**Product brief: column lock for a 20-inch drill press**

**What and why**
- A spare locking bolt set that clamps the drill head to its column.
- For owners and repairers whose lock is worn, stretched or lost. A slipping head spoils work and can fall.

**Use**
- The user supports the head, slackens the lock, sets height and swing, and tightens again, a few times a day.
- Workshop air, chips and coolant; oiled about once a year.

**Must fit, without machining**
- Column: 95.25 mm steel tube.
- Head: 38.1 mm H8 cross bore at right angles to the column, axes 59 mm apart, cutting into the column bore. Its near mouth is 55 mm from the column's axis, measured along the cross bore.
- The clamp's far barrel stays with the machine. It is tapped 1/2-20 UNF, with at least 18 mm of full thread. Locked, its inner face lies 3.5 mm from the column's axis; machines vary from 1.5 to 5.5 mm.
- The machine's 15/16 inch spanner.

**Targets**
- Lock with 200 N on a 200 to 250 mm spanner.
- Hold 4 kN of drilling thrust together with 100 N m of swing, with a factor of 1.5.
- No permanent stretch at 300 N on 250 mm.
- Release within one turn, and let go unaided at friction up to 0.15. A light hammer tap must not spoil a thread.
- Leave the column undented.
- Project no more than 45 mm from the head.
- Fit with ordinary workshop tools.

**Business**
- 2,000 sets a year; works cost below €12 a set.
- Maker: a general machine shop with sawing, turning, milling, grinding, presswork and welding. Suppliers offer castings, forgings, heat treatment, coatings and standard hardware.

# The design

## What the spanner gives and the head asks

The spanner gives 40 to 50 N m, and 75 N m at the hard pull. Thrust and swing act together at the column's surface. The swing is 100 N m / 0.0476 m = 2.1 kN, so the head asks for √(4² + 2.1²) = 4.5 kN of friction, or 6.8 kN with the factor of 1.5.

The far barrel is already tapped, so the lock has to pull it toward a matching near barrel. The two then wedge between the column and the wall of the cross bore.

## Options weighed

| Question | Option | Outcome |
| --- | --- | --- |
| How to draw the barrels together | Long 1/2-20 screw turned in the far barrel | Wears the machine's own thread at every locking; its usual 3/4 inch head misses the spanner |
| | Fixed stud with a nut outside | Chosen: wear stays in the spare |
| Stud size | 1/2 inch throughout | Its standard nut also needs a 3/4 inch spanner |
| | 3/4 inch | A bore with 0.4 mm play has a 9.7 mm radius; the scallop comes to 9.6 mm from the axis and would break into it |
| | 5/8 inch | Chosen: the standard nut takes the 15/16 inch spanner |
| Face on the column | Flat at 25° | Touches along a 21 mm line; contact stress above 900 MPa would mark the tube |
| | Column's arc right to the inner end | Ends at about 4°, where friction above 0.04 keeps it wedged |
| | Arc, then a straight run-off | Chosen |

## A wedge that grips and lets go

The sleeve is 38.04 mm across, which leaves 0.06 mm of play in the smallest cross bore. Its scallop follows the column's 47.6 mm radius only where the face is steeper than 20°. It leaves the sleeve's outside at 33°, and the mean bearing angle is about 25°. Below 20° the face continues on its tangent, away from the column.

A wedge rubbing on two faces releases itself when its angle exceeds twice the friction angle. At the worst place, 20°, that allows friction of tan 10° = 0.18.

With a nut factor of 0.2, the draw force is 50 N m / (0.2 × 15.875 mm) = 15.7 kN. At friction 0.12 and 25°, each barrel presses on the column with 15.7 / 0.634 = 24.8 kN. The sleeve's bearing area is about 190 mm², so it sees 130 MPa.

The column is also pressed against the far side of its own bore with 2 × 0.856 × 24.8 = 42 kN. The holding force is then 0.12 × (2 × 24.8 + 42) = 11 kN, or 8.8 kN at 40 N m. That is 1.9 times the demand with the short spanner.

## Keeping the nut outside the casting

Locked, the sleeve's inner end stops 3.5 mm from the column's axis. Even with the nearest far barrel, nearly 5 mm remains between the two. A 59 mm sleeve then stands 7.5 mm out of the head. If the nut sat inside the bore, the spanner could not get onto it.

The sleeve's bore is 16.27 mm, a stock 41/64 inch drill. Its 0.4 mm of play lets the sleeve move against the bore wall without bending the stud.

## The stud's neck and two threads

The 17 mm end is threaded 1/2-20 and seats on a shoulder. A relief 11 mm across lets the threading tool run out, and a 0.6 mm root radius eases the step. This neck is the weakest section, at 95 mm².

- Tension: 15.7 kN / 95 mm² = 165 MPa.
- Twist from the nut's thread: 15.7 kN × (0.15 × 7.48 / cos 30° + 1.411 / 2π) mm = 24 N m, which gives 92 MPa of shear.
- Combined: √(165² + 3 × 92²) = 230 MPa. At 75 N m it is 345 MPa.

I want no more than 0.6 of yield. Free-cutting bar yields near 400 MPa and fails that rule. Pre-hardened 42CrMo4, at about 725 MPa, allows 435 MPa.

The stud is 98.5 mm long, with 81.5 mm beyond the shoulder. Locked, the far barrel's gap, the sleeve's 3.5 mm, the sleeve and the washer use 68.5 mm, so 13 mm enters the nut. Over the range of machines this is 11 to 15 mm, against 15.75 mm of full thread in the nut.

The outer thread is 24 mm long, enough for two jam nuts. These seat the stud at 40 N m with high-strength threadlocker, so it needs no milled flats or socket.

## Pieces at 2,000 sets

Forging or casting tools would be spread over few pieces, and the fitting faces would still need cutting. Everything made here comes from bar.

| Piece | Material | Process | What it asks of the shape |
| --- | --- | --- | --- |
| Stud | Alloy steel 42CrMo4 | Turned from 5/8 inch drawn bar, phosphated, oiled | Shank left as drawn; thread relief; chamfered ends |
| Sleeve | Free-cutting steel 11SMnPb30 | Turned, drilled and parted off; faced; scallop milled; tumbled, oiled | Outside and bore in one chucking; stock drill; chamfered mouths |
| Washer | Mild steel S235 | Bought, ISO 7092 size 16, small series | Standard 17 × 28 × 2.5 mm |
| Acorn nut | Free-cutting steel 11SMnPb30, zinc plated | Bought, SAE J483 low crown, 5/8-18 UNF | Count only on the standard's full thread |

The cost aim decides for drawn bar, free-cutting steel and bought hardware. The washer takes the nut's rubbing instead of the sleeve. The closed nut covers the stud's end from chips and hammer taps.

## Fitting it to the machine

1. With the head off the column, degrease the 1/2-20 threads, seat the stud in the far barrel and push both into the cross bore.
2. Slide on the sleeve, scallop toward the column, then the washer and nut.
3. Line up both scallops and lower the head onto the column. The column then keeps the barrels from turning.

## Check against the brief

| Target | Verdict |
| --- | --- |
| Fit to bore, column, far barrel and spanner | Met: 38.04 mm sleeve in 38.1 mm; scallop on the column's 47.6 mm radius; 17 mm end in at least 18 mm of thread; 15/16 inch nut |
| Far barrel at 1.5 to 5.5 mm | Not yet shown at 1.5 mm: 15 mm of the stud enters the nut's 15.75 mm of full thread, before tolerances. Met at 5.5 mm, where 11 mm enters |
| Lock with 200 N, hold with factor 1.5 | To be tested; estimated factor 1.9 at 40 N m |
| No stretch at 300 N on 250 mm | Met by calculation: 345 MPa at the neck, and under 480 MPa even if the 15.7 kN seating force added in full, against about 725 MPa yield |
| Release in one turn | To be tested; a turn gives 1.41 mm, and play and stretch take about 0.25 mm |
| Let go at friction 0.15 | Sleeve met by calculation, 0.18 at its worst angle; far barrel to be tested |
| Hammer tap | Thread end covered; to be tested |
| Column undented | To be tested; 130 MPa at 50 N m, about 195 MPa at 75 N m |
| Projection up to 45 mm | Met: 35.4 mm locked, 36.8 mm one turn back |
| Ordinary tools | Met with spanners, a vice, lifting gear for the head, two 5/8-18 jam nuts, degreaser and threadlocker, which are not in the set |
| Cost below €12 | Not costed, and needs quotes before release; served by bar stock, a drilled bore, an as-drawn shank and bought hardware |

Trade-offs I accept, except those marked open:

- The run-off thins the wall beside the sleeve's bore to about 1 mm at the chamfered inner mouth. The bearing zone starts 12.8 mm further out, where the wall is 6.1 mm.
- With the far barrel at 1.5 mm, only about 0.5 mm of the nut's full thread is left after play and stretch. The washer's thickness can take 0.2 mm of that. Open: the stud's and sleeve's lengths need tolerances that fit the rest, or the stud must be shortened.
- Slackening from 50 N m twists the stud with about 17 N m. Friction in the far thread holds about 13 N m; the seated shoulder and threadlocker must hold the rest.
- At the 75 N m pull the draw force, 23.6 kN, exceeds the shoulder's seating force of about 15.7 kN. The shoulder can then unload, and on slackening the threadlocker alone must hold about 6 N m. Open until its strength in a used, degreased thread is shown.
- Open: the far barrel may stick and need a tap on the nut, which the brief doesn't allow at friction up to 0.15. Its bearing angle must be measured; if it is below 17°, the buyer must be asked about a new far barrel.
- The sleeve has only oil against rust, with coolant about and one oiling a year. Open: it needs a coating thin enough for its 0.06 mm of play.
- Nothing here catches the head, so the user must support it before slackening.

design.py (build123d, millimetres) builds the pieces and their assembly, and ends with product, the parts list, where each made piece names the folder of its shop programs. Its other words: bodies: what moves as one, the first standing still; joints: a tree, each at 0 in the pose drawn; stops: copies that meet at the end of a range; followers: pushed along until they touch; order: each copy with the way it comes from, and how far; show: about six seconds of the product at work; stands: false if it is held, hung or bolted down; mounted: what a wall, door or bench holds; comes_out: pulls right out; pushed: stays until it is moved on; part_of: the larger machine; yearly: how many are made in a year; spec: the ratings, loads, sizes and flows of such a product.

FILE: design.py
"""Column lock of a 20-inch drill press: the stud, scalloped sleeve, washer and acorn nut of a split cotter.

The stud's bare thread goes into the machine's far barrel. The nut drives the sleeve toward that barrel,
and the two wedge against the column.
"""
from math import ceil, radians, tan

from build123d import *


INCH = 25.4

# Stud, from 5/8 inch pre-hardened bright bar, phosphated
SHANK_D = 5 / 8 * INCH
STUD_L = 98.5                       # locked, its outer end stays about two turns short of the end of the nut's full thread
TIP_D, TIP_PITCH = 1 / 2 * INCH, INCH / 20      # 1/2-20 UNF-2A
TIP_L = 17                          # seats on its shoulder in the far barrel, with high-strength threadlocker
NUT_PITCH = INCH / 18               # 5/8-18 UNF-2A, cut on the shank
NUT_THREAD_L = 24                   # also takes the two jam nuts that seat the stud
RELIEF_D, RELIEF_W = 11, 1.5
RELIEF_ANGLE, RELIEF_R = 30, 0.6
RELIEF_FLANK = (TIP_D - RELIEF_D) / 2 / tan(radians(RELIEF_ANGLE))
THREAD_CHAMFER = 1
SHOULDER_CHAMFER = 0.2

# Sleeve
CROSS_BORE_D = 1.5 * INCH           # the drill head's 1-1/2 inch H8 cross bore
SLEEVE_PLAY = 0.06
SLEEVE_D = CROSS_BORE_D - SLEEVE_PLAY
SLEEVE_L = 59
SLEEVE_ROUND = 3
EDGE_CHAMFER = 0.5
BORE_D = 41 / 64 * INCH             # drilled clear of the shank
COLUMN_D = 3.75 * INCH              # the scallop fits the 3-3/4 inch column
COLUMN_OFFSET = 59                  # from the stud's axis to the column's
COLUMN_AHEAD = 3.5                  # from the inner end of the sleeve, and of the mirrored far barrel, to the column's axis
GRIP_ANGLE = 20                     # the scallop bears only where it is steeper than this, so that the wedge lets go
RUN_OUT_ANGLE = 36                  # here its arc has left the sleeve
RUN_OFF = 15                        # its straight part falls away from the column, out past the inner end

# Washer, ISO 7092 size 16 (small series)
WASHER_D, WASHER_T = 28, 2.5
WASHER_BORE = 17

# Acorn nut, SAE J483 low crown 5/8-18, for a 15/16 inch spanner; zinc plated, olive passivated
NUT_AF = 15 / 16 * INCH
NUT_H = INCH
HEX_H = 12
HEX_CHAMFER_ANGLE = 30
DOME_D = 23                         # also the bearing face
NOSE_R, NOSE_ANGLE = 9.5, 50
CORNER_R = 14                       # just outside the hexagon's corners
CORNER_DROP = (CORNER_R - DOME_D / 2) * tan(radians(HEX_CHAMFER_ANGLE))
FULL_THREAD = 0.62 * INCH           # the standard's least depth of full thread; the tap's lead lies beyond it
TAP_DRILL_D, DRILL_DEPTH, DRILL_ANGLE = 14.5, 0.75 * INCH, 140
MOUTH_D = 16.5

SHANK_BARE = 12.5
SLACK = 3                           # between sleeve and washer
AXIS_Z = SLEEVE_D / 2
SLEEVE_X = TIP_L + SHANK_BARE
WASHER_X = SLEEVE_X + SLEEVE_L + SLACK
NUT_X = WASHER_X + WASHER_T
HEX_TURN = 15
ENGAGED = STUD_L - NUT_X

STANDING = (Align.CENTER, Align.CENTER, Align.MIN)


def rims(piece):
    """A turned piece's circular edges, in groups from the bottom up."""
    return piece.edges().filter_by(GeomType.CIRCLE).group_by(Axis.Z)


def make_stud():
    with BuildPart() as stud:
        Cylinder(TIP_D / 2, TIP_L, align=STANDING)
        with Locations((0, 0, TIP_L)):
            Cylinder(SHANK_D / 2, STUD_L - TIP_L, align=STANDING)
        chamfer(rims(stud)[0] + rims(stud)[-1], THREAD_CHAMFER)
        chamfer(rims(stud)[2].sort_by(SortBy.RADIUS)[-1], SHOULDER_CHAMFER)
        # Thread relief, with a sloping flank and a round root at the shoulder
        with BuildSketch(Plane.XZ) as relief:
            Polygon((TIP_D / 2, TIP_L - RELIEF_W - RELIEF_FLANK), (TIP_D / 2, TIP_L),
                    (RELIEF_D / 2, TIP_L), (RELIEF_D / 2, TIP_L - RELIEF_W), align=None)
            fillet(relief.vertices().group_by(Axis.X)[0].sort_by(Axis.Y)[-1], RELIEF_R)
        revolve(axis=Axis.Z, mode=Mode.SUBTRACT)
    return stud.part


def scallop_edges():
    """The scallop as (distance from the axis, height): the column's arc, then its tangent toward the inner end."""
    with BuildLine(mode=Mode.PRIVATE):
        grip = CenterArc((COLUMN_OFFSET, -COLUMN_AHEAD), COLUMN_D / 2, 180 - RUN_OUT_ANGLE, RUN_OUT_ANGLE - GRIP_ANGLE)
        run_off = PolarLine(grip @ 1, RUN_OFF, direction=grip % 1)
    return grip, run_off


def make_sleeve():
    with BuildPart() as sleeve:
        Cylinder(SLEEVE_D / 2, SLEEVE_L, align=STANDING)
        fillet(rims(sleeve)[-1], SLEEVE_ROUND)
        chamfer(rims(sleeve)[0], EDGE_CHAMFER)
        Hole(BORE_D / 2)
        chamfer(sleeve.edges(Select.LAST).filter_by(GeomType.CIRCLE), EDGE_CHAMFER)
        grip, run_off = scallop_edges()
        with BuildSketch(Plane.XZ):
            with BuildLine():
                add([grip, run_off])
                Polyline(run_off @ 1, (COLUMN_OFFSET, -COLUMN_AHEAD), grip @ 0)
            make_face()
        extrude(amount=SLEEVE_D, both=True, mode=Mode.SUBTRACT)
    return sleeve.part


def make_washer():
    with BuildPart() as washer:
        Cylinder(WASHER_D / 2, WASHER_T, align=STANDING)
        Hole(WASHER_BORE / 2)
    return washer.part


def make_acorn_nut():
    with BuildPart() as nut:
        with BuildSketch():
            RegularPolygon(NUT_AF / 2, 6, major_radius=False)
        extrude(amount=NUT_H)
        # Dome, and the chamfers on the hexagon's corners
        with BuildSketch(Plane.XZ):
            with BuildLine():
                Polyline((0, NUT_H), (0, 0), (DOME_D / 2, 0), (CORNER_R, CORNER_DROP),
                         (CORNER_R, HEX_H - CORNER_DROP), (DOME_D / 2, HEX_H))
                nose = CenterArc((0, NUT_H - NOSE_R), NOSE_R, 90, -NOSE_ANGLE)
                TangentArc(nose @ 1, (DOME_D / 2, HEX_H), tangent=nose % 1)
            make_face()
        revolve(axis=Axis.Z, mode=Mode.INTERSECT)
        # Blind 5/8-18 UNF-2B hole
        with Locations(Plane.XY.reverse()):
            CounterSinkHole(SHANK_D / 2, MOUTH_D / 2, FULL_THREAD, counter_sink_angle=90)
            Hole(TAP_DRILL_D / 2, DRILL_DEPTH)
        with Locations((0, 0, DRILL_DEPTH)):
            Cone(TAP_DRILL_D / 2, 0, TAP_DRILL_D / 2 / tan(radians(DRILL_ANGLE / 2)), align=STANDING, mode=Mode.SUBTRACT)
    return nut.part


if __name__ == "__main__":
    assembly = Compound(children=[
        Location((0, 0, AXIS_Z), (0, 90, 0)) * make_stud(),  # Stud-1
        Location((SLEEVE_X, 0, AXIS_Z), (0, 90, 0)) * make_sleeve(),  # Sleeve-1
        Location((WASHER_X, 0, AXIS_Z), (0, 90, 0)) * make_washer(),  # Washer-1
        Location((NUT_X, 0, AXIS_Z), (0, 90, HEX_TURN)) * make_acorn_nut(),  # Acorn nut-1
    ])

ON_AXIS = {"at": [NUT_X, 0, AXIS_Z], "axis": [1, 0, 0]}
LOCK_DRAW = SHANK_BARE - 2 * COLUMN_AHEAD       # brings both scallops to the column
FULL_DRAW = FULL_THREAD - ENGAGED - SLACK       # to the last of the nut's full thread; in the machine the column stops it sooner
LOCKED = -360 * (SLACK + LOCK_DRAW) / NUT_PITCH
HOME = -360 * (SLACK + FULL_DRAW) / NUT_PITCH
OFF = 360 * ceil(ENGAGED / NUT_PITCH)
TORQUE = 50                         # N m: 200 N at 250 mm on the spanner
NUT_FACTOR = 0.2
CLAMP_FORCE = round(TORQUE * 1000 / (NUT_FACTOR * SHANK_D), -2)
NUT_THREAD = {"d": SHANK_D, "pitch": NUT_PITCH}

product = {
    "name": "Drill press column lock",
    "yearly": 2000,
    "part_of": "drill press",
    "stands": False,
    "mounted": ["Stud-1"],          # held by the machine's far barrel, which floats in the cross bore with the sleeve
    "pieces": {
        "Stud": {"folder": "stud", "material": "alloy steel 42CrMo4", "finish": "#70727a steel", "threads": [
            {"male": True, "d": TIP_D, "pitch": TIP_PITCH, "from": [0, 0, 0], "to": [0, 0, TIP_L - RELIEF_W - RELIEF_FLANK]},
            {"male": True, **NUT_THREAD, "from": [0, 0, STUD_L], "to": [0, 0, STUD_L - NUT_THREAD_L]}]},
        "Sleeve": {"folder": "sleeve", "material": "free-cutting steel 11SMnPb30", "finish": "steel"},
        "Washer": {"bought": "ISO 7092 plain washer 16, small series, 17 x 28 x 2.5", "material": "mild steel S235", "finish": "blackened steel"},
        "Acorn nut": {"bought": "SAE J483 low crown acorn nut 5/8-18 UNF, zinc plated", "material": "free-cutting steel 11SMnPb30",
                      "finish": "#6b6046 zinc steel", "threads": [{"male": False, **NUT_THREAD, "from": [0, 0, 0], "to": [0, 0, FULL_THREAD]}]},
    },
    "bodies": {"stud": ["Stud-1"], "nut": ["Acorn nut-1"], "washer": ["Washer-1"], "sleeve": ["Sleeve-1"]},
    "joints": [
        {"name": "nut", "type": "screw", "on": "stud", "moves": "nut", **ON_AXIS, "pitch": NUT_PITCH,
         "range": [HOME, OFF], "comes_out": True},
        # Out of the machine sleeve and washer slide off over the bare thread, and can also turn; only the column keys the sleeve
        {"name": "washer", "type": "slide", "on": "stud", "moves": "washer", **ON_AXIS,
         "range": [-NUT_X, 0], "comes_out": True},
        {"name": "sleeve", "type": "slide", "on": "stud", "moves": "sleeve", **ON_AXIS,
         "range": [-SLEEVE_X - SLEEVE_L, SLACK], "comes_out": True},
    ],
    "stops": [{"joint": "washer", "at": 0, "between": ["Washer-1", "Acorn nut-1"]},
              {"joint": "sleeve", "at": SLACK, "between": ["Sleeve-1", "Washer-1"]}],
    "followers": [{"joint": "washer", "between": ["Washer-1", "Acorn nut-1"], "pushed": True},
                  {"joint": "sleeve", "between": ["Sleeve-1", "Washer-1"], "pushed": True}],
    "order": [
        {"put": ["Stud-1"]},
        {"put": ["Sleeve-1"], "from": [1, 0, 0], "travel": STUD_L - SLEEVE_X + 5},
        {"put": ["Washer-1"], "from": [1, 0, 0], "travel": STUD_L - WASHER_X + 5},
        {"put": ["Acorn nut-1"], "from": [1, 0, 0], "travel": ENGAGED + 5},
    ],
    "show": [
        {"move": {"nut": LOCKED}, "seconds": 3.5},
        {"move": {"nut": LOCKED + 360}, "seconds": 1.25},
        {"move": {"nut": LOCKED}, "seconds": 1.25},
    ],
    "spec": {
        "size": [NUT_X + NUT_H, SLEEVE_D, SLEEVE_D],
        "grams": 600,
        "mates": [["Stud-1", "1/2-20 UNF"], ["Sleeve-1", "cross bore 38.1 H8"], ["Sleeve-1", "column 95.25"]],
        # "rated" is the torque of the user's spanner, which is no part of the lock
        "work": [{"drive": "nut", "by": "arm", "out": "sleeve", "travel": FULL_DRAW, "newtons": CLAMP_FORCE, "rated": TORQUE * 1000}],
        # The cross bore takes the column's side thrust; only the push along the stud is listed
        "loads": [{"joint": "nut", "newton_metres": TORQUE}, {"on": "Sleeve-1", "newtons": CLAMP_FORCE, "way": [1, 0, 0]}],
    },
}
